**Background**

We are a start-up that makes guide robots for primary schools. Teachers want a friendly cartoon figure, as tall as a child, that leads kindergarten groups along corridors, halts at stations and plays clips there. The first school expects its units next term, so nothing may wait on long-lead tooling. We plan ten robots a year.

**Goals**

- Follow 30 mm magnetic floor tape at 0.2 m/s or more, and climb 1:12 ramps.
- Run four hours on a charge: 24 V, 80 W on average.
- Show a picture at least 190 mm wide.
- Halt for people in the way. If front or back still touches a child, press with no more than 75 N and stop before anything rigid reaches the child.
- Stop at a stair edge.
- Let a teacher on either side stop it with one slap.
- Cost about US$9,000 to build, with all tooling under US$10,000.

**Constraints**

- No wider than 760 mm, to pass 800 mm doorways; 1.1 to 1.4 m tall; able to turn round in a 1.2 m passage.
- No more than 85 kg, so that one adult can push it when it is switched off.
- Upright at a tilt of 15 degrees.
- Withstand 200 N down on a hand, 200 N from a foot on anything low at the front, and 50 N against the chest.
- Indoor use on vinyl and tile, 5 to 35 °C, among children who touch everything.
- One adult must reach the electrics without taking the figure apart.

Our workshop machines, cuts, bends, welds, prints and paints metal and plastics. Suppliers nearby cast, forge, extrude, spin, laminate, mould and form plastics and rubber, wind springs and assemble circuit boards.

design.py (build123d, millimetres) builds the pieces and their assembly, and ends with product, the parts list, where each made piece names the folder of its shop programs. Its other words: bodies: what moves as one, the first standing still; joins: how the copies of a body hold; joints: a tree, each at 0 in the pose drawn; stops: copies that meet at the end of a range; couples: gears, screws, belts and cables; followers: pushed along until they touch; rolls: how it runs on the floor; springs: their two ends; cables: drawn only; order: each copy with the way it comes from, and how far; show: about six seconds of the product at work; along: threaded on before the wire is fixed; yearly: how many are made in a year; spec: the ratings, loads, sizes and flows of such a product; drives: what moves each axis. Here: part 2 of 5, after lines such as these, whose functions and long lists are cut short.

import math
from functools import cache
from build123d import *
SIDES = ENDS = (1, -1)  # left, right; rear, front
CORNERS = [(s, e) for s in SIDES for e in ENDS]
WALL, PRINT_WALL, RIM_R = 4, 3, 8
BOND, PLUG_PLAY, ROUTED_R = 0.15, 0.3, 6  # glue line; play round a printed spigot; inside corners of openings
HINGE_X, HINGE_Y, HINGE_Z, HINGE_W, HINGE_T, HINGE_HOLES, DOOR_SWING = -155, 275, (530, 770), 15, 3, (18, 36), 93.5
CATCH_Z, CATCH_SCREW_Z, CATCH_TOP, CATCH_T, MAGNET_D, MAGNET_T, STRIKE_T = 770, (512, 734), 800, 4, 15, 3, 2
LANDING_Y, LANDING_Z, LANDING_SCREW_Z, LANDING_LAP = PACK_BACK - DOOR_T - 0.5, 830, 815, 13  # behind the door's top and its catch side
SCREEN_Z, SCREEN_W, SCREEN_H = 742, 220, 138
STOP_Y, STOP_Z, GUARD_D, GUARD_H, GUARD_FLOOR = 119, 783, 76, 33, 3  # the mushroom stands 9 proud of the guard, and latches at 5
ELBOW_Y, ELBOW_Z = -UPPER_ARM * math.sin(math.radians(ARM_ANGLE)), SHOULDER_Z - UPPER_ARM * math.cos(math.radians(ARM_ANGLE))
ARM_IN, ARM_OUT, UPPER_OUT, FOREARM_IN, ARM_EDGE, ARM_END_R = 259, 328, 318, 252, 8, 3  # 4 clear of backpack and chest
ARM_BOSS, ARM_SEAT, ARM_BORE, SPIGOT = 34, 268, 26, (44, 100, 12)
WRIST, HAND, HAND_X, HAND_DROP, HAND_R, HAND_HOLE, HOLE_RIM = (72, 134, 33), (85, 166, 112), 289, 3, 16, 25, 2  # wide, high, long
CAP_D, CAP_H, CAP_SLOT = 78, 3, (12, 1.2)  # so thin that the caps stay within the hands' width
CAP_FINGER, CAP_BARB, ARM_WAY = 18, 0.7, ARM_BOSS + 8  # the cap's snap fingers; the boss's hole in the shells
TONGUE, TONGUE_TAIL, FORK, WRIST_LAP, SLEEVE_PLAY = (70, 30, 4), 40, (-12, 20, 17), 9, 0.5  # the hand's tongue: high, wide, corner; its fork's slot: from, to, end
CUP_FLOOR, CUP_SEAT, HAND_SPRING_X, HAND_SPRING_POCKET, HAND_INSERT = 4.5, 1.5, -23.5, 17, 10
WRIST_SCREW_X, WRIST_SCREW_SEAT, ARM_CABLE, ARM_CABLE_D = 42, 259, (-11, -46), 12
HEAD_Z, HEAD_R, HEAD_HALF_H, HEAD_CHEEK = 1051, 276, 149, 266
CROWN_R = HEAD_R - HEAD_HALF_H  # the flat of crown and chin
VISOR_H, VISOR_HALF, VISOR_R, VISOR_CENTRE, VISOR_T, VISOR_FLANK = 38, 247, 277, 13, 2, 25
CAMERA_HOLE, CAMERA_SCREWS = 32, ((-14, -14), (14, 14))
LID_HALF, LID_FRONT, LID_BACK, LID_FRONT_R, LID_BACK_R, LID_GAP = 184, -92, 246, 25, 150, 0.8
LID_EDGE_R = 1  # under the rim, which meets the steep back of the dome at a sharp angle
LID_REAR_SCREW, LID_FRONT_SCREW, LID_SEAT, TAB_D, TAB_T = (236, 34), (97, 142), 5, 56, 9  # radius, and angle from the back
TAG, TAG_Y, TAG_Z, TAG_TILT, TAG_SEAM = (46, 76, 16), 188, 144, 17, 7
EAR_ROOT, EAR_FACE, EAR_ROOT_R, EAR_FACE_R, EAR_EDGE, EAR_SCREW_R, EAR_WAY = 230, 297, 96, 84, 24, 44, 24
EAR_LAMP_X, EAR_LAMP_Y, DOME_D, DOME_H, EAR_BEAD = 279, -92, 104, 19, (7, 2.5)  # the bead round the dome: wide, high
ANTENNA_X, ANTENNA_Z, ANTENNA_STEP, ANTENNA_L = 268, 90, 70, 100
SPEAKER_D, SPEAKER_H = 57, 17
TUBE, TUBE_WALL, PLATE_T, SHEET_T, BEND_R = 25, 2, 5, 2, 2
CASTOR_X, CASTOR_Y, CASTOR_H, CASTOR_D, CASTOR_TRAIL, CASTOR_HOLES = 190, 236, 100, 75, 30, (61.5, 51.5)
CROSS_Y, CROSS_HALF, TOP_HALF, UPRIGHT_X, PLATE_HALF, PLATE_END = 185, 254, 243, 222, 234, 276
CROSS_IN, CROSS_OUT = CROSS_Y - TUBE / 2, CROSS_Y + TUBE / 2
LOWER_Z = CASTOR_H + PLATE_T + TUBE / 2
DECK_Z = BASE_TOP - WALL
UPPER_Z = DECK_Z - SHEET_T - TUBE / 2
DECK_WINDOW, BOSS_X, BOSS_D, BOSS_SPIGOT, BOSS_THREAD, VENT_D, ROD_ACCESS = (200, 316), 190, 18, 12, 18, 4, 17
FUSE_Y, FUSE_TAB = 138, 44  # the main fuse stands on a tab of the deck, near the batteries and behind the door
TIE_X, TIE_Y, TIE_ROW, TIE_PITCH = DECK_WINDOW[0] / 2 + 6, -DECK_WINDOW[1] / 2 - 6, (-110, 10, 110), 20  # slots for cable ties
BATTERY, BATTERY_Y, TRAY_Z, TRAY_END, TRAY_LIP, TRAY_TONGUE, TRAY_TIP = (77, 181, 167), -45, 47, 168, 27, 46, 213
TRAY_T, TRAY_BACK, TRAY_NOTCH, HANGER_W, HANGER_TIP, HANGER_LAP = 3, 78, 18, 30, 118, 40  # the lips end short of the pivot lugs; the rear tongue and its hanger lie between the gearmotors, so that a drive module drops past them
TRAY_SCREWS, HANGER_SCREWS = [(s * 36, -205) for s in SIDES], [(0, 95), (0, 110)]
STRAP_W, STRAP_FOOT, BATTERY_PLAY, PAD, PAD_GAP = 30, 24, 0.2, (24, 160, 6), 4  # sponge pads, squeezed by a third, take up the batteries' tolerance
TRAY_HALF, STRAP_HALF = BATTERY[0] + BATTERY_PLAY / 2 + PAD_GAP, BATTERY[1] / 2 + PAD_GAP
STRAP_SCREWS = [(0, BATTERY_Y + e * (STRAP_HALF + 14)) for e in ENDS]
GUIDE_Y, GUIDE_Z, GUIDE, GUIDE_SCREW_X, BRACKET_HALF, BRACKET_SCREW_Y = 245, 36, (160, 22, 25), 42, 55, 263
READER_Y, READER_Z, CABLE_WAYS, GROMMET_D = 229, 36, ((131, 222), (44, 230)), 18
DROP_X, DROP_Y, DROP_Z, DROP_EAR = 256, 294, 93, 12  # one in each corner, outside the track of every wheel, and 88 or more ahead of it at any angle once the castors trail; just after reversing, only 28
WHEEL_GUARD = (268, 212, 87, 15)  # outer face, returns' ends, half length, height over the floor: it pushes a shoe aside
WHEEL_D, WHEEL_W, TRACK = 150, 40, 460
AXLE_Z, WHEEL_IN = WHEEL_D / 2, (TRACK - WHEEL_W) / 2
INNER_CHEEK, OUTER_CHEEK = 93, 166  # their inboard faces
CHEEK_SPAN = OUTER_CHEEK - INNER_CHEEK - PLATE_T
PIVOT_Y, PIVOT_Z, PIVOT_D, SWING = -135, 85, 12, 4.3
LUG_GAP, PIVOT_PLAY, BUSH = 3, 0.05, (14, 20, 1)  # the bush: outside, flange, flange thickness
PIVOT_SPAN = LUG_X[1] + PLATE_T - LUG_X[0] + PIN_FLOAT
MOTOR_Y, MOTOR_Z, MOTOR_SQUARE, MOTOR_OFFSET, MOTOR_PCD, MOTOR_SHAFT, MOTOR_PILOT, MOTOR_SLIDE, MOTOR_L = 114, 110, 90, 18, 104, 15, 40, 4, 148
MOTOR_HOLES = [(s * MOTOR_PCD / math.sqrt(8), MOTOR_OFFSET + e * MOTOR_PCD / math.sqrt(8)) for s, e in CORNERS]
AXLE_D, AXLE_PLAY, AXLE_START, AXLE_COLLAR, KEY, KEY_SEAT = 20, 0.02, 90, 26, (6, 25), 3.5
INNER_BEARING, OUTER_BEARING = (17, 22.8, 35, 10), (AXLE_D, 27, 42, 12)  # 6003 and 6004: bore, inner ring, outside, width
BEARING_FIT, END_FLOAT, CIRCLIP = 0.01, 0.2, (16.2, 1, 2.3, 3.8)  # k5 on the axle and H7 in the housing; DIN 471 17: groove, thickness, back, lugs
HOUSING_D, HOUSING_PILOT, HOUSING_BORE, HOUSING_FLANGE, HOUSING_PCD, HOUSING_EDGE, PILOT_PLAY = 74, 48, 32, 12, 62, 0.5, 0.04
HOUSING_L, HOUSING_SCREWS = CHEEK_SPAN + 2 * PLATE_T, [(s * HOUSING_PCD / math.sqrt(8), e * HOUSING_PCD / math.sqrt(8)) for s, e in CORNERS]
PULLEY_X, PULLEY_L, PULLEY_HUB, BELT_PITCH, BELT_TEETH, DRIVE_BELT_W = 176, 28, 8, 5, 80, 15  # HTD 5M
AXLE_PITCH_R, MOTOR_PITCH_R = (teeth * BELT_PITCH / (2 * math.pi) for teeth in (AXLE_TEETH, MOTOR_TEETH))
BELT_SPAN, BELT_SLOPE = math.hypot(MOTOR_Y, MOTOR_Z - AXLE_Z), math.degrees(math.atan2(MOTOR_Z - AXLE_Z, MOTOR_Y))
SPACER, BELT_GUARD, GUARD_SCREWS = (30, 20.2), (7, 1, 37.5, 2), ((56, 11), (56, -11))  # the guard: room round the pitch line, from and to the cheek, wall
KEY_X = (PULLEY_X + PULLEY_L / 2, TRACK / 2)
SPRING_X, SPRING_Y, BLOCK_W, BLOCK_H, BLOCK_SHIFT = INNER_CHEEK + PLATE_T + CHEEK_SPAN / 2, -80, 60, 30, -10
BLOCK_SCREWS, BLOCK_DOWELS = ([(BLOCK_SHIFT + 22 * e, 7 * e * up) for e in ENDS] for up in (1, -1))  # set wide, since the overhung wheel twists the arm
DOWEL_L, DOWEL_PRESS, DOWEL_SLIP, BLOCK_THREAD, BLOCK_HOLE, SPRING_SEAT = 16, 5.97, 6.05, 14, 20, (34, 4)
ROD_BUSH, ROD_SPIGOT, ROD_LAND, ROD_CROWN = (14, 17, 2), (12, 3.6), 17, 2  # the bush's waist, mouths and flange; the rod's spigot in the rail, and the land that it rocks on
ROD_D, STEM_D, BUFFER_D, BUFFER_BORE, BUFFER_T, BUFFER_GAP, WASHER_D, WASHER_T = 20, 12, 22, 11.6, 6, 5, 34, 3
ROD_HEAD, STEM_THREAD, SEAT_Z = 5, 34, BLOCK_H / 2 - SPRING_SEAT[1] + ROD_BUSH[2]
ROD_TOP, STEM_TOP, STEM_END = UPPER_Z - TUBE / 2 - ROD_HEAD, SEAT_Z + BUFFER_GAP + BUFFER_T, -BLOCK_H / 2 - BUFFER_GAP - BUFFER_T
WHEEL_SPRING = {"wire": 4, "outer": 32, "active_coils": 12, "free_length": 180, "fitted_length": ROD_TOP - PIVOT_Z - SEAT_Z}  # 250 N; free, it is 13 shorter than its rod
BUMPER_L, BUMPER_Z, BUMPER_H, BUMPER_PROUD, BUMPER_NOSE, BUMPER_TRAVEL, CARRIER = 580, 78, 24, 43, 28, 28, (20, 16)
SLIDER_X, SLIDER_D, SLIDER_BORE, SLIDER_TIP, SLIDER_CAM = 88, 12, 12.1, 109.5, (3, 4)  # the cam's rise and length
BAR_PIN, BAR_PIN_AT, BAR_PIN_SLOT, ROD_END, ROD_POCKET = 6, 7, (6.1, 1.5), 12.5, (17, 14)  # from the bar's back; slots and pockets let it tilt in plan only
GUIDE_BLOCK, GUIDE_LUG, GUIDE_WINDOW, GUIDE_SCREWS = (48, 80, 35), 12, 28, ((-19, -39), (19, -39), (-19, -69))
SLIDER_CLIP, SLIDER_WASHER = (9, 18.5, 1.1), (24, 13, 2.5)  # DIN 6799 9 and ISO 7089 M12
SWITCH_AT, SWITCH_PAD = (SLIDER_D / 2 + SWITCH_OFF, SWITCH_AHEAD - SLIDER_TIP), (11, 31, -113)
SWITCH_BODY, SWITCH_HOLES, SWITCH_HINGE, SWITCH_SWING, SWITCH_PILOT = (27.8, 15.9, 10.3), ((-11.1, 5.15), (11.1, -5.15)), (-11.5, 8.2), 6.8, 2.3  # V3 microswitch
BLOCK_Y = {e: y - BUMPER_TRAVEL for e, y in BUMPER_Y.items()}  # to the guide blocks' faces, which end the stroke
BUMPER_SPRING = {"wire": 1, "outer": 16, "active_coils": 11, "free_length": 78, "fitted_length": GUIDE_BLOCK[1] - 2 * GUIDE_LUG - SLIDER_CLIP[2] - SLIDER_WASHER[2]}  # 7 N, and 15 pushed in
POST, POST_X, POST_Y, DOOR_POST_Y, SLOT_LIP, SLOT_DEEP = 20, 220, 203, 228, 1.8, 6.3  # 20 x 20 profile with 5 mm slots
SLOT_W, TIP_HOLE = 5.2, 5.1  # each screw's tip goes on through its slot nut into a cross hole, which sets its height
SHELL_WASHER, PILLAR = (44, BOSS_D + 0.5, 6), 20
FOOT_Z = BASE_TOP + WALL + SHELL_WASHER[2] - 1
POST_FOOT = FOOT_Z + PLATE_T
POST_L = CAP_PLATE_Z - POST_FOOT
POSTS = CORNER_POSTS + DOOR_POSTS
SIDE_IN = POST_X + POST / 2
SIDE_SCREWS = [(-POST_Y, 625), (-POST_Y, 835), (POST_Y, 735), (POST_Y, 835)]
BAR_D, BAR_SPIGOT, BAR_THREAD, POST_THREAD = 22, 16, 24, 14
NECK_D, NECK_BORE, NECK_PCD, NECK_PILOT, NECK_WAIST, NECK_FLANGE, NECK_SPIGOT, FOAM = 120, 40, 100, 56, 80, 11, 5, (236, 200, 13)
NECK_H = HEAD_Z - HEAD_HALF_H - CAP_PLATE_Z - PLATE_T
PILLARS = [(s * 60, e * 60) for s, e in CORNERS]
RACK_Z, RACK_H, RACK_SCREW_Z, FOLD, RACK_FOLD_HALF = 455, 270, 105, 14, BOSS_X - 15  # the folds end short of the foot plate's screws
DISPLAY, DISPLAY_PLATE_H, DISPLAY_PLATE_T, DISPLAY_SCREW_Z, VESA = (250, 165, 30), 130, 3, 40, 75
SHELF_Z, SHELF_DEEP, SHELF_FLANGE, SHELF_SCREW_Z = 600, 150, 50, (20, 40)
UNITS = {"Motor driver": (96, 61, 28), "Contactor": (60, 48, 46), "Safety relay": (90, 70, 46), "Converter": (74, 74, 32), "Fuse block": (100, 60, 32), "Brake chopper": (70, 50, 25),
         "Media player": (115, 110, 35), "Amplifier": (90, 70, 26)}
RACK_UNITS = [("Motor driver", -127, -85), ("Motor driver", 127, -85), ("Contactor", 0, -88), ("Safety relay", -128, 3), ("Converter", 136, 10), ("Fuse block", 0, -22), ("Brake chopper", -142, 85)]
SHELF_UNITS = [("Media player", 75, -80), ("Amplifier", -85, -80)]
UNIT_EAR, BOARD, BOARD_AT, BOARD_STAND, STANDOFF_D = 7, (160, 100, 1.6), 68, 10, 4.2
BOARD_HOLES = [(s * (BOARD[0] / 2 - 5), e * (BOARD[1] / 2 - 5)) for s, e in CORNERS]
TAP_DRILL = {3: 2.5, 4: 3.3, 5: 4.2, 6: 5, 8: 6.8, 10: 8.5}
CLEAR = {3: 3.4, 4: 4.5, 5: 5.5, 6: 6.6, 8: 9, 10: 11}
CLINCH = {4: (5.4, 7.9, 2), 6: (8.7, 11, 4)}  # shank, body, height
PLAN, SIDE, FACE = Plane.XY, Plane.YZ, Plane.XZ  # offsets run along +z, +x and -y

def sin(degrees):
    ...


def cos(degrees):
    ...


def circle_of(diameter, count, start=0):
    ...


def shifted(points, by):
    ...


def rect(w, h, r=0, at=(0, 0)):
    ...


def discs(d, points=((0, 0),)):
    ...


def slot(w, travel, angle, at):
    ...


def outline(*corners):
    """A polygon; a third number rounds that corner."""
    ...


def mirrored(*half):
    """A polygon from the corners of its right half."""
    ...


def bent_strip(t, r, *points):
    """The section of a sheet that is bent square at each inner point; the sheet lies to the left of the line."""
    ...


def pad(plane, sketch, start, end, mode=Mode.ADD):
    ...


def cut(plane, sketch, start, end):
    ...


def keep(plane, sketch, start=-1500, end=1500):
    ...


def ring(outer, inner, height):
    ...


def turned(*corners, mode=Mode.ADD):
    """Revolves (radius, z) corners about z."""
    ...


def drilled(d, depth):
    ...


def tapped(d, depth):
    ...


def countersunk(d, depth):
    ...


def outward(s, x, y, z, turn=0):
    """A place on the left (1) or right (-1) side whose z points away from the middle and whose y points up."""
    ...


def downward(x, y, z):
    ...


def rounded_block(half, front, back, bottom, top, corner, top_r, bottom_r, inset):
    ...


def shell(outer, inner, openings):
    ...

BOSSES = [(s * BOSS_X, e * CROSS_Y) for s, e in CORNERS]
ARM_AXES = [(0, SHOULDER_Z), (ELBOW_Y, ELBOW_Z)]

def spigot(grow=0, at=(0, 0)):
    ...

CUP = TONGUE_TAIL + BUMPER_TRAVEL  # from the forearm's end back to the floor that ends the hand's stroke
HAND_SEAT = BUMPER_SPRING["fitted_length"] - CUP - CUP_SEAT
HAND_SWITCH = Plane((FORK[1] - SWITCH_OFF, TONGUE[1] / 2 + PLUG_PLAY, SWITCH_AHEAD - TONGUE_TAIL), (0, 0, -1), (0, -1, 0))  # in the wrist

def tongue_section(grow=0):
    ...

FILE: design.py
def make_wrist():
    """z runs forward, x up. A tube through it guides the hand's tongue, and holds spring and switch at its closed end, inside the forearm."""
    (w, h, length), floor = WRIST, -CUP - CUP_FLOOR
    front, pad_t = length + WRIST_LAP, (SPIGOT[0] - TONGUE[1]) / 2 - PLUG_PLAY
    with BuildPart() as wrist:
        pad(PLAN, spigot(), -SPIGOT[2], 0)
        pad(PLAN, rect(h, w, ARM_EDGE), 0, front)
        chamfer(wrist.edges().group_by(Axis.Z)[0] + wrist.edges().group_by(Axis.Z)[-1], 1)
        cut(PLAN, rect(h - 2 * PRINT_WALL, w - 2 * PRINT_WALL, ARM_EDGE - PRINT_WALL), PRINT_WALL, front - PRINT_WALL)
        cut(PLAN, discs(16, [(e * (h / 2 - 16), 0) for e in ENDS]), front - PRINT_WALL, front)  # the powder's way out
        pad(PLAN, tongue_section(PLUG_PLAY + PRINT_WALL), floor, front)
        pad(HAND_SWITCH, rect(SWITCH_BODY[0] + 2, SWITCH_BODY[1] + 3, 2), -pad_t, 0)
        cut(PLAN, tongue_section(PLUG_PLAY), -CUP, front)
        chamfer(min(wrist.faces().sort_by(Axis.Z)[-1].inner_wires(), key=lambda wire: abs(wire.bounding_box().center().X)).edges(), 1)
        cut(HAND_SWITCH, rect(46, 38, 3, (8, 0)), TONGUE[1], SPIGOT[0])  # the switch goes in here
        cut(HAND_SWITCH, discs(SWITCH_PILOT, SWITCH_HOLES), -pad_t, 0)
        cut(PLAN, discs(HAND_SPRING_POCKET, [(HAND_SPRING_X, 0)]), -CUP - CUP_SEAT, -CUP)
        cut(PLAN, discs(6, [(HAND_SPRING_X, 0)]) + rect(ARM_CABLE_D + 4, TONGUE[1] - 2, 4, (8, 0)), floor, -CUP)  # stop screw and cable
        cut(FACE, discs(5, [(e * WRIST_SCREW_X, -SPIGOT[2] / 2) for e in ENDS]), -w, w)  # heat-set inserts, from the inboard side
    return wrist.part


def make_hand():
    """z runs forward, x up; the hole in its top takes a flag. The tongue's upper prong works the switch, and the lower one takes the spring."""
    (w, h, length), (low, high, root), (rise, ramp) = HAND, FORK, SLIDER_CAM
    wrist, spring = Plane((HAND_DROP, 0, -WRIST[2])), [(HAND_SPRING_X, 0)]
    with BuildPart() as hand:
        add(rounded_block(h / 2, -w / 2, w / 2, 0, length, HAND_R + 0.5, HAND_R, HAND_R, 0))
        add(rounded_block(h / 2, -w / 2, w / 2, 0, length, HAND_R + 0.5, HAND_R, HAND_R, PRINT_WALL), mode=Mode.SUBTRACT)
        cut(wrist, rect(WRIST[1] + 2 * SLEEVE_PLAY, WRIST[0] + 2 * SLEEVE_PLAY, ARM_EDGE + SLEEVE_PLAY), WRIST[2], WRIST[2] + HAND_R)
        pad(wrist, tongue_section(), -TONGUE_TAIL, WRIST[2] + length - PRINT_WALL)
        cut(wrist, tongue_section(-PRINT_WALL), root + PRINT_WALL, WRIST[2] + length - PRINT_WALL)
        cut(Plane(wrist.location * FACE.location), outline((low, -TONGUE_TAIL), (low, root, 4), (high, root, 4), (high, ramp - TONGUE_TAIL), (high + rise, -TONGUE_TAIL)), -w, w)
        cut(wrist, discs(16, [((low + high) / 2, 0)]), root, root + PRINT_WALL)  # the powder's way out
        cut(wrist, discs(HAND_SPRING_POCKET, spring), -TONGUE_TAIL, HAND_SEAT)
        cut(wrist, discs(6, spring), HAND_SEAT, HAND_SEAT + HAND_INSERT + 3)  # heat-set insert
        pad(SIDE, discs(HAND_HOLE + 2 * PRINT_WALL, [(0, length / 2)]), -PRINT_WALL, h / 2 - 1)
        cut(SIDE, discs(HAND_HOLE, [(0, length / 2)]), 0, h / 2)
        fillet(hand.faces().sort_by(Axis.X)[-1].inner_wires().edges(), HOLE_RIM)
    return hand.part


def make_joint_cap():
    """Six fingers snap into the bolt's bore; a blade under the rim lifts it off."""
    r, plug, barb, tip = CAP_D / 2, ARM_BORE / 2 - PLUG_PLAY, ARM_BORE / 2 + CAP_BARB, -CAP_FINGER - 4
    with BuildPart() as cap:
        turned((0, CAP_H), (r, CAP_H, 2), (r, 0), (plug, 0), (plug, 0.1 - CAP_FINGER), (barb, -0.4 - CAP_FINGER), (barb, tip + 2.5), (plug - 0.5, tip), (plug - 1.8, tip), (plug - 2.6, 0, 1.5), (0, 0))
        for angle in (0, 60, 120):
            cut(PLAN, Rot(0, 0, angle) * rect(2 * ARM_BORE, 2), tip, 0)
        cut(PLAN, rect(CAP_SLOT[0], 2 * CAP_D), CAP_H - CAP_SLOT[1], CAP_H)
    return cap.part


# ---- Head

@cache
def head_oval(inset=0):
    r, h = HEAD_R - inset, HEAD_HALF_H - inset
    with BuildPart() as oval:
        with BuildSketch(FACE):
            with BuildLine():
                Polyline((CROWN_R, h), (0, h), (0, -h), (CROWN_R, -h))
                ThreePointArc((CROWN_R, -h), (r, 0), (CROWN_R, h))
            make_face()
        revolve(axis=Axis.Z)
    return oval.part


VISOR_ARC = 2 * math.degrees(math.asin((VISOR_HALF - 1) / (VISOR_R + BOND + VISOR_T)))


def across_face(section, arc):
    """Revolves a (radius, z) section about z, as far to each side of the front."""
    revolve((Rot(0, 0, -90 - arc / 2) * FACE.location * section).faces(), Axis.Z, arc)


@cache
def head_body(inset=0):
    floor, mouth = VISOR_H / 2, VISOR_H / 2 + 20 * math.tan(math.radians(VISOR_FLANK))
    with BuildPart() as recess:
        across_face(outline((VISOR_R, -floor), (VISOR_R + 20, -mouth), (VISOR_R + 20, mouth), (VISOR_R, floor)), VISOR_ARC + 10)
        keep(PLAN, rect(4 * HEAD_R, HEAD_R, 0, (0, -VISOR_R * cos(VISOR_ARC / 2 + 0.2) - HEAD_R / 2)))  # its ends face forward
        if inset:
            offset(amount=inset, kind=Kind.ARC)
    with BuildPart() as body:
        add(head_oval(inset))
        keep(PLAN, rect(2 * (HEAD_CHEEK - inset), 4 * HEAD_R))  # flats under the ears
        add(Pos(0, VISOR_CENTRE) * recess.part, mode=Mode.SUBTRACT)
        if inset:  # the melt rounds the corner behind the recess's rim
            fillet(body.faces().sort_by(SortBy.AREA)[-1].edges().filter_by(lambda e: (e @ 0.5).Y < -EAR_ROOT_R and abs((e @ 0.5).Z) < VISOR_H), 3)
    return body.part


def lid_outline(inset=0):
    return mirrored((LID_HALF - inset, LID_FRONT + inset, LID_FRONT_R - inset), (LID_HALF - inset, LID_BACK - inset, LID_BACK_R - inset))


def on_crown(radius, angle=0):
    """A place on the head's surface, z along its normal; the angle counts from the back."""
    lean = math.degrees(math.asin(max(radius - CROWN_R, 0) / HEAD_HALF_H))
    return Rot(0, 0, angle) * Pos(0, radius, HEAD_HALF_H * cos(lean)) * Rot(-lean, 0, 0)


EAR_SCREWS = circle_of(2 * EAR_SCREW_R, 3, 90)
LID_SCREWS = [on_crown(r, s * angle) for r, angle in (LID_REAR_SCREW, LID_FRONT_SCREW) for s in SIDES]
TAG_SEAT = Pos(0, TAG_Y, TAG_Z) * Rot(-TAG_TILT, 0, 0)


def head_openings():
    chin = (-HEAD_HALF_H - 1, -HEAD_HALF_H + 6)
    return {
        "crown": (PLAN, lid_outline(), HEAD_HALF_H / 2 - 4, HEAD_HALF_H + 1),
        "neck hole": (PLAN, discs(NECK_PILOT + 0.6), *chin),
        "neck screw holes": (PLAN, discs(CLEAR[6], circle_of(NECK_PCD, 4)), *chin),
        "cable hole": (SIDE, discs(EAR_WAY), -HEAD_CHEEK - 1, HEAD_CHEEK + 1),
        "ear screw holes": (SIDE, discs(CLEAR[4], EAR_SCREWS), -HEAD_CHEEK - 1, HEAD_CHEEK + 1),
        "camera hole": (FACE, discs(CAMERA_HOLE), VISOR_R - VISOR_CENTRE - 8, HEAD_R + 1),
    }


def make_head():
    return shell(head_body(), head_body(WALL), head_openings())


def make_head_lid():
    with BuildPart() as lid:
        add(head_oval())
        pad(Plane(TAG_SEAT), rect(TAG[0] - 4, TAG[1] - 6, 6), -20, 0)
        add(head_oval(WALL), mode=Mode.SUBTRACT)
        keep(PLAN, lid_outline(LID_GAP), 0)
        upright = lid.faces().filter_by(lambda face: abs(face.normal_at().Z) < 0.01)
        fillet([edge for edge in upright.edges() if head_oval(WALL).shell().distance_to(edge @ 0.5) < 0.01], LID_EDGE_R)
        for place in LID_SCREWS:
            pad(Plane(place), discs(10), -LID_SEAT, -2)
            with Locations(place * Pos(0, 0, -0.1)):
                countersunk(3, LID_SEAT)
            cut(Plane(place), discs(6.72), -0.1, 1)
    return lid.part


def lid_tab(radius):
    """Bonded under the rim of the crown's opening, for one of the lid's screws."""
    place = on_crown(radius)
    with BuildPart() as tab:
        pad(PLAN, discs(TAB_D), -WALL - TAB_T, 0)
        add(place.inverse() * head_oval(WALL + BOND), mode=Mode.INTERSECT)
        cut(PLAN, discs(13), -LID_SEAT, 0)
        cut(PLAN, discs(4), -WALL - TAB_T, 0)  # heat-set insert
    return tab.part


def make_rear_lid_tab():
    return lid_tab(LID_REAR_SCREW[0])


def make_front_lid_tab():
    return lid_tab(LID_FRONT_SCREW[0])


def make_visor():
    with BuildPart() as visor:
        across_face(rect(VISOR_T, VISOR_H - 1, 0, (VISOR_R + BOND + VISOR_T / 2, 0)), VISOR_ARC)
    return visor.part


def make_camera_holder():
    with BuildPart() as holder:
        pad(PLAN, rect(40, 40, 4), -7, 0)
        pad(PLAN, discs(CAMERA_HOLE - 2 * BOND), 0, 4)
        turned((0, -7), (8, -7), (8, 0), (13, 4), (0, 4), mode=Mode.SUBTRACT)
        cut(PLAN, discs(1.7, CAMERA_SCREWS), -7, -1)
    return holder.part


def make_left_ear():
    """z points outward from the head's middle, y up, -x forward."""
    inner, lamp, horn = EAR_FACE - 5, Plane((0, 0, EAR_LAMP_X), (0, 1, 0), (-1, 0, 0)), Plane((0, 0, ANTENNA_X), (1, 0, 0), (0, 1, 0))
    with BuildPart() as ear:
        turned((0, EAR_ROOT), (EAR_ROOT_R, EAR_ROOT), (EAR_FACE_R, EAR_FACE, EAR_EDGE), (0, EAR_FACE))
        turned((0, EAR_ROOT), (EAR_ROOT_R - PRINT_WALL, EAR_ROOT), (EAR_FACE_R - PRINT_WALL + 1, inner, EAR_EDGE - 5), (0, inner), mode=Mode.SUBTRACT)
        pad(lamp, discs(15), -EAR_LAMP_Y - 12, -EAR_LAMP_Y)
        pad(horn, discs(17), ANTENNA_Z - 14, ANTENNA_Z)
        add(SIDE.location.inverse() * ear_bed(), mode=Mode.SUBTRACT)
        pad(PLAN, discs(11, EAR_SCREWS), HEAD_CHEEK, inner)
        cut(PLAN, discs(5, EAR_SCREWS), HEAD_CHEEK, HEAD_CHEEK + 10)  # heat-set inserts
        cut(lamp, discs(8.2), -EAR_LAMP_Y - 13, -EAR_LAMP_Y)
        cut(horn, discs(17), ANTENNA_Z, ANTENNA_Z + 3)
        cut(horn, discs(8.4), ANTENNA_Z - 12, ANTENNA_Z)
        turned((0, EAR_FACE - 1), (DOME_D / 2 + EAR_BEAD[0], EAR_FACE - 1), (DOME_D / 2 + EAR_BEAD[0], EAR_FACE + EAR_BEAD[1], EAR_BEAD[1] - 0.5), (0, EAR_FACE + EAR_BEAD[1]))
        cut(PLAN, discs(DOME_D + 2 * BOND), EAR_FACE - 2, EAR_FACE + EAR_BEAD[1])
        cut(PLAN, discs(SPEAKER_D - 5), inner, EAR_FACE)
    return ear.part


@cache
def ear_bed():
    with BuildPart() as bed:
        add(head_oval(-BOND))
        keep(PLAN, rect(2 * (HEAD_CHEEK + BOND), 4 * HEAD_R))
    return bed.part


def make_right_ear():
    with BuildPart() as ear:
        add(make_left_ear())
        mirror(about=SIDE, mode=Mode.REPLACE)
    return ear.part


def make_ear_dome():
    """The speaker's grille."""
    r, ball = DOME_D / 2, ((DOME_D / 2) ** 2 + (DOME_H - 3) ** 2) / (2 * (DOME_H - 3))
    with BuildPart() as dome:
        with BuildSketch(FACE):
            with BuildLine():
                Polyline((r, 3), (r, 0), (r - 4, 0), (r - 4, 2))
                RadiusArc((r, 3), (0, DOME_H), -ball)
                Line((0, DOME_H), (0, DOME_H - 2.5))
                RadiusArc((r - 4, 2), (0, DOME_H - 2.5), -ball + 2.5)
            make_face()
        revolve(axis=Axis.Z)
        cut(PLAN, discs(2, [(0, 0)] + [p for row in (1, 2, 3) for p in circle_of(24 * row, 6 * row)]), 0, DOME_H + 1)
    return dome.part


def make_antenna():
    """Of rubber, so that it bends in a child's hand."""
    with BuildPart() as antenna:
        turned((0, -11), (3.2, -11), (4, -10), (4, 0), (8, 0), (5, ANTENNA_STEP, 1), (3, ANTENNA_STEP + 2), (2.4, ANTENNA_L, 2), (0, ANTENNA_L))
    return antenna.part


# ---- Chassis: tube and plate, MIG welded in a jig

def square_tube(plane, length):
    pad(plane, rect(TUBE, TUBE, TUBE_WALL + 1), -length / 2, length / 2)
    cut(plane, rect(TUBE - 2 * TUBE_WALL, TUBE - 2 * TUBE_WALL, 1), -length / 2, length / 2)


def make_lower_cross():
    with BuildPart() as tube:
        square_tube(SIDE, 2 * CROSS_HALF)
        cut(PLAN, discs(VENT_D), 0, TUBE)
    return tube.part


def make_side_tube():
    with BuildPart() as tube:
        square_tube(FACE, 2 * CROSS_OUT)
    return tube.part


def make_upright():
    with BuildPart() as tube:
        square_tube(PLAN, UPPER_Z - LOWER_Z - TUBE)
        cut(SIDE, discs(VENT_D), 0, TUBE)
    return tube.part


def make_upper_cross():
    with BuildPart() as tube:
        square_tube(SIDE, 2 * TOP_HALF)
        cut(PLAN, discs(BOSS_SPIGOT, [(s * BOSS_X, 0) for s in SIDES]), -TUBE, TUBE)
    return tube.part


def make_top_rail():
    with BuildPart() as tube:
        square_tube(FACE, 2 * CROSS_IN)
        cut(PLAN, discs(ROD_ACCESS, [(0, SPRING_Y)]), 0, TUBE)
        cut(PLAN, discs(ROD_SPIGOT[0] + 1, [(0, SPRING_Y)]), -TUBE, 0)
    return tube.part


CASTOR_BOLTS = [(s * CASTOR_HOLES[0] / 2, e * CASTOR_HOLES[1] / 2) for s, e in CORNERS]
END_PLATE_M5 = [(s * SLIDER_X + x, face + y) for face in BLOCK_Y.values() for s in SIDES for x, y in GUIDE_SCREWS] + [(s * GUIDE_SCREW_X, BRACKET_SCREW_Y) for s in SIDES] + [(x, -y) for x, y in TRAY_SCREWS]
GROMMETS = [(s * x, y) for s in SIDES for x, y in CABLE_WAYS]


def make_end_plate():
    """It takes two castors, two drop sensors and either bumper; the front one takes the tray and the tape sensors too."""
    outer, inner, tip = DROP_X + DROP_EAR, DROP_X - DROP_EAR - 4, DROP_Y + DROP_EAR
    with BuildPart() as plate:
        pad(PLAN, mirrored((PLATE_HALF, CROSS_IN), (PLATE_HALF, PLATE_END - outer + PLATE_HALF, 10), (outer, PLATE_END, 10), (outer, tip, DROP_EAR), (inner, tip, 10), (inner - tip + PLATE_END, PLATE_END, 10)), 0, PLATE_T)
        cut(PLAN, discs(CLEAR[8], [(s * CASTOR_X + x, CASTOR_Y + y) for s in SIDES for x, y in CASTOR_BOLTS]), 0, PLATE_T)
        cut(PLAN, discs(40, [(s * CASTOR_X, CASTOR_Y) for s in SIDES]), 0, PLATE_T)
        cut(PLAN, discs(18.5, [(0, READER_Y)]), 0, PLATE_T)
        cut(PLAN, discs(12.5, [(s * DROP_X, DROP_Y) for s in SIDES]), 0, PLATE_T)
        cut(PLAN, discs(GROMMET_D, GROMMETS), 0, PLATE_T)
        cut(PLAN, discs(5, END_PLATE_M5), 0, PLATE_T)  # tapped
    return plate.part


def make_tray_hanger():
    """Flat bar, lapped under the rear end plate."""
    start, stop = TRAY_BACK + 2 * TRAY_T, CROSS_IN + HANGER_LAP
    with BuildPart() as hanger:
        pad(PLAN, rect(HANGER_W, stop - start, 0, (0, (start + stop) / 2)), 0, PLATE_T)
        cut(PLAN, discs(5, HANGER_SCREWS), 0, PLATE_T)  # tapped
    return hanger.part


def make_wheel_guard():
    """It hangs under the side tube, round the wheel's outer side, front and back."""
    outer, inner, half, low = WHEEL_GUARD
    with BuildPart() as guard:
        pad(PLAN, bent_strip(SHEET_T, 3 * BEND_R, (inner, -half), (outer, -half), (outer, half), (inner, half)), low, LOWER_Z - TUBE / 2)
    return guard.part


def make_deck():
    side = SPRING_X + TUBE / 2 + 6
    with BuildPart() as deck:
        pad(PLAN, rect(2 * TOP_HALF, 2 * CROSS_OUT + 5, 5), 0, SHEET_T)
        cut(PLAN, rect(*DECK_WINDOW, 15) - rect(FUSE_TAB, 2 * FUSE_TAB, 12, (0, FUSE_Y + FUSE_TAB / 2)), 0, SHEET_T)
        cut(PLAN, discs(22.3, [(0, FUSE_Y)]), 0, SHEET_T)
        for s in SIDES:
            cut(PLAN, rect(TOP_HALF - TUBE - side, DECK_WINDOW[1], 15, (s * (TOP_HALF - TUBE + side) / 2, 0)), 0, SHEET_T)
        for at, angle in [((k * TIE_PITCH, TIE_Y), 0) for k in range(-4, 5)] + [((s * TIE_X, y), 90) for s in SIDES for y in TIE_ROW]:
            cut(PLAN, slot(3, 4, angle, at), 0, SHEET_T)
        cut(PLAN, discs(BOSS_SPIGOT, BOSSES), 0, SHEET_T)
        cut(PLAN, discs(ROD_ACCESS, [(s * SPRING_X, SPRING_Y) for s in SIDES]), 0, SHEET_T)
    return deck.part


def make_deck_boss():
    """It passes through deck and cross tube, and is welded underneath; it centres the two shells, carries the foot plate, and sets the squeeze of the washer that holds them down."""
    r, top, low = BOSS_SPIGOT / 2 - 0.1, FOOT_Z - DECK_Z, -SHEET_T - TUBE - 3
    with BuildPart() as boss:
        turned((0, low), (r - 0.5, low), (r, low + 0.5), (r, 0), (BOSS_D / 2, 0), (BOSS_D / 2, top - 0.8), (BOSS_D / 2 - 0.8, top), (0, top))
        with Locations((0, 0, top)):
            tapped(8, BOSS_THREAD)
    return boss.part


def make_shell_washer():
    with BuildPart() as washer:
        ring(*SHELL_WASHER)
    return washer.part


def make_pivot_lug():
    top, nose, chin = LOWER_Z + TUBE / 2 - 3, PIVOT_Y + 16, PIVOT_Z - 16
    with BuildPart() as lug:
        pad(PLAN, outline((-CROSS_IN, CASTOR_H), (-CROSS_IN, top), (-CROSS_IN + 20, top, 8), (nose, PIVOT_Z + 8, 15), (nose, chin, 15), (PIVOT_Y - 10, chin, 15)), 0, PLATE_T)
        cut(PLAN, discs(PIVOT_D, [(PIVOT_Y, PIVOT_Z)]), 0, PLATE_T)  # reamed in line after welding
    return lug.part


def make_battery_tray():
    """It hangs from the front end plate and the hanger; z = 0 is the top of its floor."""
    rise, front, rear = CASTOR_H - TRAY_Z, BATTERY_Y - BATTERY[1] / 2 + TRAY_NOTCH, BATTERY_Y + BATTERY[1] / 2
    flat_x, flat_y = TRAY_HALF - TRAY_T, TRAY_END - TRAY_T
    with BuildPart() as tray:
        pad(SIDE, bent_strip(TRAY_T, TRAY_T, (0, 0), (-TRAY_END, 0), (-TRAY_END, rise), (-TRAY_TIP, rise)), -TRAY_TONGUE, TRAY_TONGUE)
        pad(SIDE, bent_strip(TRAY_T, TRAY_T, (HANGER_TIP, rise - PLATE_T), (TRAY_BACK, rise - PLATE_T), (TRAY_BACK, 0), (0, 0)), -HANGER_W / 2, HANGER_W / 2)
        pad(FACE, bent_strip(TRAY_T, TRAY_T, (TRAY_HALF, TRAY_LIP), (TRAY_HALF, 0), (-TRAY_HALF, 0), (-TRAY_HALF, TRAY_LIP)), -rear, -front)
        pad(PLAN, mirrored((TRAY_TONGUE, 8 - flat_y), (flat_x - 8, front), (flat_x - 8, rear), (HANGER_W / 2, TRAY_BACK - TRAY_T - 5)), -TRAY_T, 0)
        cut(PLAN, discs(CLINCH[6][0], STRAP_SCREWS), -TRAY_T, 0)
        cut(PLAN, discs(CLEAR[5], TRAY_SCREWS + HANGER_SCREWS), rise - PLATE_T - TRAY_T, rise)
    return tray.part


def make_battery_strap():
    half, top = STRAP_HALF, BATTERY[2] + PAD_GAP
    with BuildPart() as strap:
        pad(SIDE, bent_strip(SHEET_T, BEND_R, (-half - STRAP_FOOT, 0), (-half, 0), (-half, top), (half, top), (half, 0), (half + STRAP_FOOT, 0)), -STRAP_W / 2, STRAP_W / 2)
        cut(PLAN, discs(CLEAR[6], [(x, y - BATTERY_Y) for x, y in STRAP_SCREWS]), 0, SHEET_T)
    return strap.part


def make_battery_pad():
    with BuildPart() as sponge:
        pad(PLAN, rect(*PAD[:2], 3), 0, PAD[2])
    return sponge.part


def make_sensor_bracket():
    """y points away from the robot's middle; z = 0 lies under the end plate."""
    drop = CASTOR_H - GUIDE_Z
    with BuildPart() as bracket:
        pad(SIDE, bent_strip(SHEET_T, BEND_R, (PLATE_END, 0), (GUIDE_Y, 0), (GUIDE_Y, -drop - GUIDE[2] / 2)), -BRACKET_HALF, BRACKET_HALF)
        cut(PLAN, discs(CLEAR[5], [(s * GUIDE_SCREW_X, BRACKET_SCREW_Y) for s in SIDES]), -SHEET_T, 0)
        for s in SIDES:  # slots set the sensor's height over the tape
            cut(FACE, slot(CLEAR[4], 8, 90, (s * GUIDE_SCREW_X, 2 - drop)), -GUIDE_Y - SHEET_T, -GUIDE_Y)
    return bracket.part


# ---- Drive modules. The cheeks are drawn as seen from the robot's left.

BLOCK_AT = (SPRING_Y, PIVOT_Z)
GUARD_HOLES = [(u * cos(BELT_SLOPE) - v * sin(BELT_SLOPE), AXLE_Z + u * sin(BELT_SLOPE) + v * cos(BELT_SLOPE)) for u, v in GUARD_SCREWS]
HOUSING_HOLES = shifted(HOUSING_SCREWS, (0, AXLE_Z))
BELT_LEAVE = math.acos((AXLE_PITCH_R - MOTOR_PITCH_R) / BELT_SPAN)  # half the wrap of the motor's pulley
BELT_ARC, BELT_RUN = MOTOR_PITCH_R * BELT_LEAVE, BELT_SPAN * math.sin(BELT_LEAVE)
BELT_HALF = BELT_ARC + BELT_RUN + AXLE_PITCH_R * (math.pi - BELT_LEAVE)

def cheek(*tail):
    nose, belly, crown = PIVOT_Y - 16, AXLE_Z - HOUSING_D / 2, AXLE_Z + HOUSING_D / 2
    pad(PLAN, outline((nose, PIVOT_Z + 18, 14), (nose, PIVOT_Z - 16, 14), (-40, belly, 30), (HOUSING_D / 2, belly, 20), *tail, (-40, crown, 30)), 0, PLATE_T)
    cut(PLAN, discs(BUSH[0], [(PIVOT_Y, PIVOT_Z)]), 0, PLATE_T)  # H7
    cut(PLAN, discs(CLEAR[6], shifted(BLOCK_SCREWS, BLOCK_AT)), 0, PLATE_T)
    cut(PLAN, discs(DOWEL_SLIP, shifted(BLOCK_DOWELS, BLOCK_AT)), 0, PLATE_T)
    cut(PLAN, discs(CLEAR[5], HOUSING_HOLES), 0, PLATE_T)
    cut(PLAN, discs(HOUSING_PILOT, [(0, AXLE_Z)]), 0, PLATE_T)  # H7, bored in one set-up with the bush's seat, which makes the axle parallel with the pivot


def make_inner_cheek():
    with BuildPart() as plate:
        cheek((HOUSING_D / 2, AXLE_Z + HOUSING_D / 2, 20))
    return plate.part


def make_outer_cheek():
    """The gearmotor slides in its slots to tension the belt; the plate closes the belt guard's back."""
    half, middle = MOTOR_SQUARE / 2 + 2, MOTOR_Z + MOTOR_OFFSET
    with BuildPart() as plate:
        cheek((MOTOR_Y + half, middle - half - 2, 10), (MOTOR_Y + half, middle + half, 10), (MOTOR_Y - half, middle + half, 10), (25, AXLE_Z + 50, 30))
        cut(PLAN, slot(MOTOR_PILOT + 0.4, MOTOR_SLIDE, 0, (MOTOR_Y, MOTOR_Z)), 0, PLATE_T)
        for at in shifted(MOTOR_HOLES, (MOTOR_Y, MOTOR_Z)):
            cut(PLAN, slot(CLEAR[6], MOTOR_SLIDE, 0, at), 0, PLATE_T)
        cut(PLAN, discs(4, GUARD_HOLES), 0, PLATE_T)  # tapped
    return plate.part


def make_axle_housing():
    """Its pilots sit in both cheeks; z = 0 is its inboard end."""
    pilot, r, h = (HOUSING_PILOT - PILOT_PLAY) / 2, HOUSING_D / 2, HOUSING_L
    edge, back = HOUSING_EDGE, PLATE_T + HOUSING_FLANGE
    outside = [(pilot - 0.5, 0), (pilot, 0.5), (pilot, PLATE_T), (r - edge, PLATE_T), (r, PLATE_T + edge), (r, back - edge), (r - edge, back), (HOUSING_PILOT / 2, back)]
    seat = lambda bearing, depth: [(HOUSING_BORE / 2, depth), ((bearing[2] + BEARING_FIT) / 2, depth), ((bearing[2] + BEARING_FIT) / 2, 0.5), ((bearing[2] + BEARING_FIT) / 2 + 0.5, 0)]
    with BuildPart() as housing:
        turned(*seat(INNER_BEARING, INNER_BEARING[3] + END_FLOAT), *outside, *[(x, h - z) for x, z in (seat(OUTER_BEARING, OUTER_BEARING[3]) + outside)[::-1]])
        cut(PLAN, discs(5, HOUSING_SCREWS), 0, h)  # tapped
    return housing.part


def on_belt(s, h):
    """The point s along the belt from the far side of the motor's pulley, and h outside its pitch line; x runs from the axle to the motor."""
    run = min(max(abs(s) - BELT_ARC, 0) / BELT_RUN, 1)
    angle = min(abs(s), BELT_ARC) / MOTOR_PITCH_R + max(abs(s) - BELT_ARC - BELT_RUN, 0) / AXLE_PITCH_R
    r = MOTOR_PITCH_R + (AXLE_PITCH_R - MOTOR_PITCH_R) * run + h
    return BELT_SPAN * (1 - run) + r * math.cos(angle), math.copysign(r, s) * math.sin(angle)


def belt_loop(h):
    near, far = BELT_ARC, BELT_ARC + BELT_RUN
    with BuildSketch() as loop:
        with BuildLine():
            ThreePointArc(on_belt(-near, h), on_belt(0, h), on_belt(near, h))
            ThreePointArc(on_belt(far, h), on_belt(BELT_HALF, h), on_belt(-far, h))
            for s in SIDES:
                Line(on_belt(s * near, h), on_belt(s * far, h))
        make_face()
    return loop.sketch


def make_belt_guard():
    """It stands on two legs inside the belt's loop."""
    room, start, top, wall = BELT_GUARD
    with BuildPart() as guard:
        pad(PLAN, belt_loop(room + wall), start, top)
        cut(PLAN, belt_loop(room), start, top - wall)
        pad(PLAN, discs(14, GUARD_SCREWS), 0, top)
        cut(PLAN, discs(9, GUARD_SCREWS), PRINT_WALL, top)
        cut(PLAN, discs(CLEAR[4], GUARD_SCREWS), 0, top)
        cut(PLAN, discs(SPACER[0] + 4), start, top)
    return guard.part


def make_arm_block():
    """It joins the cheeks and holds the rod's bush."""
    with BuildPart() as block:
        with Locations((0, BLOCK_SHIFT)):
            Box(CHEEK_SPAN, BLOCK_W, BLOCK_H)
        Hole(BLOCK_HOLE / 2)
        cut(PLAN, discs(SPRING_SEAT[0]), BLOCK_H / 2 - SPRING_SEAT[1], BLOCK_H / 2)
        for s in SIDES:
            with Locations(*[outward(s, CHEEK_SPAN / 2, y, z) for y, z in BLOCK_SCREWS]):
                tapped(6, BLOCK_THREAD)
            with Locations(*[outward(s, CHEEK_SPAN / 2, y, z) for y, z in BLOCK_DOWELS]):
                drilled(DOWEL_PRESS, DOWEL_L - PLATE_T)
    return block.part


def make_rod_bush():
    """It seats the spring and meets both buffers; its waist guides the rod at any swing."""
    (narrow, wide, t), r, flange, low = ROD_BUSH, BLOCK_HOLE / 2 - BOND, SPRING_SEAT[0] / 2 - PLUG_PLAY, -BLOCK_H / 2
    with BuildPart() as bush:
        turned((wide / 2, low), (r - 0.4, low), (r, low + 0.4), (r, SEAT_Z - t), (flange, SEAT_Z - t), (flange, SEAT_Z), (wide / 2, SEAT_Z), (narrow / 2, 2), (narrow / 2, -2))
    return bush.part


def centre_hole(z):
    """For the tailstock, in a shaft's low end."""
    return (1.5, z), (0, z + 1.5 / math.tan(math.radians(30)))


def make_pivot_pin():
    """A clip in each end keeps it in the lugs; z = 0 lies in the middle."""
    r, groove = (PIVOT_D - PIVOT_PLAY) / 2, PIVOT_SPAN / 2
    half = [(0, groove + 3.5), (r - 0.8, groove + 3.5), (r, groove + 2.7), (r, groove + 1.15), (4.5, groove + 1.15), (4.5, groove), (r, groove)]  # for DIN 6799 9
    with BuildPart() as pin:
        turned(*half, *[(x, -z) for x, z in half[::-1]])
    return pin.part


def keyseats():
    """DIN 6885, for pulley and wheel."""
    return Sketch() + [slot(KEY[0], KEY[1] - KEY[0], 90, (0, z)) for z in KEY_X]


def make_axle():
    """z is counted from the robot's middle. The collar and a circlip hold the two bearings against the housing's shoulders."""
    r, collar, tip = (AXLE_D - AXLE_PLAY) / 2, INNER_CHEEK + HOUSING_L, WHEEL_IN + WHEEL_W - 1  # 20 h7
    small, large = ((bearing[0] + BEARING_FIT) / 2 for bearing in (INNER_BEARING, OUTER_BEARING))
    groove, shoulder, seat = INNER_CHEEK - CIRCLIP[1] - 0.1, INNER_CHEEK + INNER_BEARING[3], collar - OUTER_BEARING[3]
    with BuildPart() as axle:
        turned(*centre_hole(AXLE_START)[::-1], (small - 0.5, AXLE_START), (small, AXLE_START + 0.5), (small, groove), (CIRCLIP[0] / 2, groove), (CIRCLIP[0] / 2, INNER_CHEEK), (small, INNER_CHEEK),
               (small, shoulder), (large - 0.2, shoulder), (large - 0.2, seat - 1), (large, seat), (large, collar), (AXLE_COLLAR / 2, collar), (AXLE_COLLAR / 2, PULLEY_X), (r, PULLEY_X), (r, tip - 1), (r - 1, tip), (0, tip))
        cut(SIDE, keyseats(), AXLE_D / 2 - KEY_SEAT, AXLE_D / 2)
        with Locations((0, 0, tip)):
            tapped(8, 20)
    return axle.part


def make_wheel_spacer():
    with BuildPart() as spacer:
        ring(*SPACER, WHEEL_IN - PULLEY_X - PULLEY_L)
    return spacer.part


def make_end_washer():
    with BuildPart() as washer:
        ring(WASHER_D, CLEAR[8], WASHER_T)
    return washer.part


def make_spring_rod():
    """It guides the spring and carries both buffers. Its spigot hangs in the top rail on a rubber washer, so that it rocks on its crown into line with the bush.
    The long buffer screw draws the spring up under its head on the bench, and keeps it captive; z = 0 lies in the arm block."""
    seat, r, neck = ROD_TOP - PIVOT_Z, STEM_D / 2, ROD_SPIGOT[0] / 2
    land, top = seat + ROD_HEAD, seat + ROD_HEAD + ROD_SPIGOT[1]
    with BuildPart() as rod:
        turned((0, STEM_END), (r - 0.5, STEM_END), (r, STEM_END + 0.5), (r, STEM_TOP), (ROD_D / 2, STEM_TOP), (ROD_D / 2, seat), (WASHER_D / 2, seat), (WASHER_D / 2, land - ROD_CROWN),
               (ROD_LAND / 2, land), (neck, land), (neck, top - 0.5), (neck - 0.5, top), (0, top))
        with Locations((0, 0, top)):
            tapped(8, 20)
        with Locations(downward(0, 0, STEM_END)):
            tapped(8, STEM_THREAD)
    return rod.part


def make_buffer():
    with BuildPart() as buffer:
        ring(BUFFER_D, BUFFER_BORE, BUFFER_T)
    return buffer.part


def coil(spring):
    ring(spring["outer"], spring["outer"] - 2 * spring["wire"], spring["fitted_length"])


def make_wheel_spring():
    with BuildPart() as spring:
        coil(WHEEL_SPRING)
    return spring.part


# ---- Bumpers. y points away from the robot's middle.

SWITCH_PLACE = Plane((*SWITCH_AT, SWITCH_BODY[2] / 2), (0, -1, 0), (0, 0, -1)).location  # in the guide block
SWITCH_SCREWS = [(SWITCH_AT[0] - y, SWITCH_AT[1] - x) for x, y in SWITCH_HOLES]


def guide_body():
    return rect(*GUIDE_BLOCK[:2], 0, (0, -GUIDE_BLOCK[1] / 2))


def guide_pad():
    """The switch hangs under it."""
    (w, length, _), (inner, outer, tip) = GUIDE_BLOCK, SWITCH_PAD
    return outline((0, 8 - length), (0, -length), (inner, -length, 5), (inner, tip), (outer, tip), (outer, 16 - length), (w / 2, 16 - length, 5), (w / 2, 24 - length))


def guide_window(inset=0):
    """The spring lies in it, between the two lugs."""
    return rect(GUIDE_WINDOW - 2 * inset, GUIDE_BLOCK[1] - 2 * (GUIDE_LUG + inset), 4.5, (0, -GUIDE_BLOCK[1] / 2))


def make_guide_block():
    (_, length, h), top = GUIDE_BLOCK, CASTOR_H - BUMPER_Z
    with BuildPart() as block:
        pad(PLAN, guide_body(), top - h, top)
        pad(PLAN, guide_pad(), SWITCH_BODY[2] / 2, top)
        cut(PLAN, guide_window(), top - h, top)
        cut(FACE, discs(SLIDER_BORE), 0, length)
        cut(PLAN, discs(CLEAR[5], GUIDE_SCREWS), top - h, top)
        cut(PLAN, discs(SWITCH_PILOT, SWITCH_SCREWS), 0, top)
    return block.part


def make_slider():
    """Of hard-drawn bar, since a foot on the bumper's nose bends it; z = 0 is the guide block's face. The spring holds its clip against the outer lug, and the cone works the switch."""
    r, nose, (rise, ramp), (groove, _, clip) = SLIDER_D / 2, BUMPER_TRAVEL + ROD_END, SLIDER_CAM, SLIDER_CLIP
    near, far = 0.025 - GUIDE_LUG, -0.025 - GUIDE_LUG - clip
    with BuildPart() as rod:
        turned((0, nose), (r - 1, nose), (r, nose - 1), (r, near), (groove / 2, near), (groove / 2, far), (r, far), (r, ramp - SLIDER_TIP), (r - rise, -SLIDER_TIP), (0, -SLIDER_TIP))
        cut(FACE, discs(DOWEL_PRESS, [(0, BUMPER_TRAVEL + BAR_PIN_AT)]), -r, r)
    return rod.part


def make_bumper_spring():
    with BuildPart() as spring:
        coil(BUMPER_SPRING)
    return spring.part


def rod_pockets():
    return Sketch() + [slot(SLIDER_BORE, ROD_POCKET[0] - SLIDER_BORE, 0, (s * SLIDER_X, 0)) for s in SIDES]


def pin_slots():
    """The pins lie at their inner ends, and run outward as the bar tilts."""
    return Sketch() + [slot(*BAR_PIN_SLOT, 0, (s * (SLIDER_X + BAR_PIN_SLOT[1] / 2), BAR_PIN_AT)) for s in SIDES]


def make_bumper_carrier():
    """z = 0 is its back. The rubber's lips cover the pins."""
    with BuildPart() as carrier:
        pad(PLAN, rect(BUMPER_L, CARRIER[0]), 0, CARRIER[1])
        cut(PLAN, rod_pockets(), 0, ROD_POCKET[1])
        cut(FACE, pin_slots(), -CARRIER[0] / 2, CARRIER[0] / 2)
    return carrier.part


def bumper_section():
    h, t, nose = BUMPER_H / 2, CARRIER[1], CARRIER[1] + BUMPER_NOSE
    return mirrored((CARRIER[0] / 2, t), (CARRIER[0] / 2, 3), (h, 3), (h, nose, h - 1)) - mirrored((h - 4, t + 3, 1), (h - 4, nose - 4, h - 7))


def make_bumper_rubber():
    with BuildPart() as rubber:
        pad(SIDE, bumper_section(), -BUMPER_L / 2, BUMPER_L / 2)
    return rubber.part


# ---- Torso frame

def post_section():
    h, lip, floor = POST / 2, POST / 2 - SLOT_LIP, POST / 2 - SLOT_DEEP
    with BuildSketch() as section:
        add(rect(POST, POST, 1.5))
        with PolarLocations(0, 4):
            add(mirrored((floor - 1, floor), (5.7, 6.7), (5.7, lip), (SLOT_W / 2, lip), (SLOT_W / 2, h + 1)), mode=Mode.SUBTRACT)
        Circle(TAP_DRILL[5] / 2, mode=Mode.SUBTRACT)
    return section.sketch


# The heights of the cross holes over a post's foot: those along x, then those along y
POST_HOLES = [sorted({z - POST_FOOT for z in heights}) for heights in ([z for _, z in SIDE_SCREWS], [z + e * half for z, half in ((RACK_Z, RACK_SCREW_Z), (SCREEN_Z, DISPLAY_SCREW_Z)) for e in ENDS] + [SHELF_Z - z for z in SHELF_SCREW_Z])]
DOOR_POST_HOLES = [[], sorted({z - POST_FOOT for z in [top - drop for top in HINGE_Z for drop in HINGE_HOLES] + [*CATCH_SCREW_Z, LANDING_SCREW_Z]})]


def post(holes):
    with BuildPart() as part:
        pad(PLAN, post_section(), 0, POST_L)
        with Locations(Pos(0, 0, POST_L), downward(0, 0, 0)):
            drilled(5, POST_THREAD)  # tapped
        for plane, heights in zip((SIDE, FACE), holes):
            for z in heights:
                cut(plane, discs(TIP_HOLE, [(0, z)]), -POST / 2, POST / 2)
    return part.part


def make_post():
    return post(POST_HOLES)


def make_door_post():
    return post(DOOR_POST_HOLES)


def frame_outline():
    x, y, door = SIDE_IN + 1, POST_Y + POST / 2 + 2, DOOR_POST_Y + POST / 2 + 2
    return mirrored((x, -y, 4), (x, y, 4), (-HINGE_X + 18, door, 6), (-HINGE_X - 16, door, 6), (-HINGE_X - 36, y, 6))


def make_foot_plate():
    with BuildPart() as plate:
        pad(PLAN, frame_outline(), 0, PLATE_T)
        cut(PLAN, mirrored((150, -CROSS_Y, 10), (BOSS_X + 10, -140, 10), (BOSS_X + 10, 140, 10), (150, CROSS_Y, 10)), 0, PLATE_T)
        cut(PLAN, discs(CLEAR[8], BOSSES), 0, PLATE_T)
        with Locations(*[downward(x, y, 0) for x, y in POSTS]):
            countersunk(5, PLATE_T)
    return plate.part


def make_cap_plate():
    """Four spokes carry the neck."""
    hub = NECK_D / 2 + 6
    with BuildPart() as plate:
        pad(PLAN, frame_outline(), 0, PLATE_T)
        for e in ENDS:
            cut(PLAN, mirrored((36, e * hub, 8), (168, e * 185, 8)), 0, PLATE_T)
            cut(PLAN, outline((e * hub, 30, 8), (e * hub, -30, 8), (e * 205, -158, 8), (e * 205, 158, 8)), 0, PLATE_T)
        cut(PLAN, discs(NECK_PILOT + 0.4), 0, PLATE_T)
        cut(PLAN, discs(CLEAR[6], circle_of(NECK_PCD, 4)), 0, PLATE_T)
        cut(PLAN, discs(CLEAR[5], POSTS + PILLARS), 0, PLATE_T)
    return plate.part


def side_plate(countersinks):
    """Drawn as seen from the left; the screws' heads lie flush in its outer face."""
    y, top = POST_Y + POST / 2, SIDE_SCREWS[1][1] + 15
    front, rear = SIDE_SCREWS[0][1] - 17, SIDE_SCREWS[2][1] - 15
    with BuildPart() as plate:
        pad(PLAN, outline((-y, front, 5), (ELBOW_Y + 24, front, 20), (20, rear, 40), (y, rear, 5), (y, top, 5), (-y, top, 5)), 0, PLATE_T)
        cut(PLAN, rect(140, 84, 15, (STOP_Y - 12, STOP_Z + 2)), 0, PLATE_T)  # the stop button's contacts pass here
        cut(PLAN, outline((-182, 680, 12), (-115, 680, 20), (-36, 742, 20), (-36, 827, 15), (-182, 827, 15)), 0, PLATE_T)
        cut(PLAN, discs(BAR_SPIGOT + 0.3, ARM_AXES), 0, PLATE_T)
        with Locations(*countersinks):
            countersunk(5, PLATE_T)
    return plate.part


def make_left_side_plate():
    return side_plate([Pos(y, z, PLATE_T) for y, z in SIDE_SCREWS])


def make_right_side_plate():
    return side_plate([downward(y, z, 0) for y, z in SIDE_SCREWS])


def make_crossbar():
    r, tip = BAR_SPIGOT / 2, SIDE_IN + PLATE_T - 0.5
    half = [(0, tip), (r - 0.5, tip), (r, tip - 0.5), (r, SIDE_IN), (BAR_D / 2, SIDE_IN)]
    with BuildPart() as bar:
        turned(*half, *[(x, -z) for x, z in half[::-1]])
        with Locations(Pos(0, 0, tip), downward(0, 0, -tip)):
            tapped(10, BAR_THREAD)
    return bar.part


def make_neck():
    r, pilot, waist_r, h = NECK_D / 2, NECK_PILOT / 2, NECK_WAIST / 2, NECK_H / 2
    half = [(NECK_BORE / 2, h + NECK_SPIGOT), (pilot - 1, h + NECK_SPIGOT), (pilot, h + NECK_SPIGOT - 1), (pilot, h), (r - 1, h), (r, h - 1), (r, h - NECK_FLANGE), (waist_r, h - NECK_FLANGE)]
    with BuildPart() as neck:
        turned(*half, *[(x, -z) for x, z in half[::-1]])
        cut(PLAN, discs(6, circle_of(NECK_PCD, 4)), -h, h)  # tapped
    return neck.part


def make_head_ring():
    with BuildPart() as plate:
        ring(NECK_D, NECK_PILOT + 0.4, PLATE_T)
        cut(PLAN, discs(CLEAR[6], circle_of(NECK_PCD, 4)), 0, PLATE_T)
    return plate.part


def make_neck_foam():
    """It closes the gap under the head, squeezed by 30%."""
    with BuildPart() as foam:
        ring(*FOAM)
    return foam.part


def unit_screws(units):
    return [(x + s * (UNITS[name][0] / 2 + UNIT_EAR), y) for name, x, y in units for s in SIDES]


RACK_SCREWS = [(s * POST_X, e * RACK_SCREW_Z) for s, e in CORNERS]
DISPLAY_SCREWS = [(s * POST_X, e * DISPLAY_SCREW_Z) for s, e in CORNERS]
VESA_HOLES = [(s * VESA / 2, e * VESA / 2) for s, e in CORNERS]


def make_electrical_plate():
    """The drivers' heat goes into it."""
    h = RACK_H / 2
    with BuildPart() as plate:
        pad(SIDE, bent_strip(SHEET_T, BEND_R, (-h, FOLD), (-h, 0), (h, 0), (h, FOLD)), -RACK_FOLD_HALF, RACK_FOLD_HALF)
        pad(PLAN, rect(2 * SIDE_IN, RACK_H - 20, 5), 0, SHEET_T)
        cut(PLAN, discs(CLEAR[5], RACK_SCREWS), 0, SHEET_T)
        cut(PLAN, discs(CLINCH[4][0], unit_screws(RACK_UNITS)), 0, SHEET_T)
        cut(PLAN, discs(STANDOFF_D, shifted(BOARD_HOLES, (0, BOARD_AT))), 0, SHEET_T)
    return plate.part


def make_shelf():
    with BuildPart() as shelf:
        pad(SIDE, bent_strip(SHEET_T, BEND_R, (0, -SHELF_FLANGE), (0, 0), (-SHELF_DEEP, 0), (-SHELF_DEEP, FOLD)), -SIDE_IN, SIDE_IN)
        cut(FACE, discs(CLEAR[5], [(s * POST_X, -z) for s in SIDES for z in SHELF_SCREW_Z]), 0, SHEET_T)
        cut(PLAN, discs(CLINCH[4][0], unit_screws(SHELF_UNITS)), -SHEET_T, 0)
    return shelf.part


def make_display_plate():
    """It lies behind the front posts, and comes out through the door with the display on it."""
    with BuildPart() as plate:
        pad(PLAN, rect(2 * SIDE_IN - 6, DISPLAY_PLATE_H, 5), 0, DISPLAY_PLATE_T)
        for s in SIDES:
            cut(PLAN, rect(110, DISPLAY_PLATE_H - 60, 12, (s * 125, 0)), 0, DISPLAY_PLATE_T)  # the display's plugs
        cut(PLAN, discs(CLEAR[5], DISPLAY_SCREWS), 0, DISPLAY_PLATE_T)
        cut(PLAN, discs(CLEAR[4], VESA_HOLES), 0, DISPLAY_PLATE_T)  # VESA 75
    return plate.part


def make_controller_board():
    with BuildPart() as board:
        pad(PLAN, rect(*BOARD[:2]), 0, BOARD[2])
        cut(PLAN, discs(3.2, BOARD_HOLES), 0, BOARD[2])
    return board.part


# ---- Standard parts

HEXAGON = {3: (5.5, 2.4, 4), 4: (7, 3.2, 5), 8: (13, 6.8, 9.2)}  # across flats, nut, lock nut
CAP_HEAD, BOLT_HEAD = {4: 7, 5: 8.5, 6: 10, 8: 13, 10: 16}, {8: 5.3}
KEY_SIZE = {3: 2, 4: 2.5, 5: 3, 6: 4, 8: 5, 10: 6}


def hexagon(across):
    with BuildSketch() as sketch:
        RegularPolygon(across / 2, 6, major_radius=False)
    return sketch.sketch


def shank(d, length):
    return [(0, -length), (0.4 * d, -length), (d / 2, 0.1 * d - length)]


def make_cap_screw(d, length):
    with BuildPart() as screw:
        turned(*shank(d, length), (d / 2, 0), (CAP_HEAD[d] / 2, 0), (CAP_HEAD[d] / 2, 0.9 * d), (CAP_HEAD[d] / 2 - 0.1 * d, d), (0, d))
        cut(PLAN, hexagon(KEY_SIZE[d] + 1), 0.45 * d, d)
    return screw.part


def make_button_screw(d, length):
    r = (0.875 if d == 6 else 0.95) * d
    with BuildPart() as screw:
        turned(*shank(d, length), (d / 2, 0), (r, 0), (r, 0.1 * d), (0.75 * d, 0.36 * d), (0.4 * d, 0.55 * d), (0, 0.55 * d))
        cut(PLAN, hexagon(KEY_SIZE[d]), 0.2 * d, d)
    return screw.part


def make_countersunk_screw(d, length):
    with BuildPart() as screw:
        turned(*shank(d, length), (d / 2, -0.62 * d), (1.12 * d, 0), (0, 0))
        cut(PLAN, hexagon(KEY_SIZE[d]), -0.44 * d, 0)
    return screw.part


def make_hexagon_bolt(d, length):
    with BuildPart() as bolt:
        turned(*shank(d, length), (d / 2, 0), (0, 0))
        pad(PLAN, hexagon(HEXAGON[d][0]), 0, BOLT_HEAD[d])
    return bolt.part
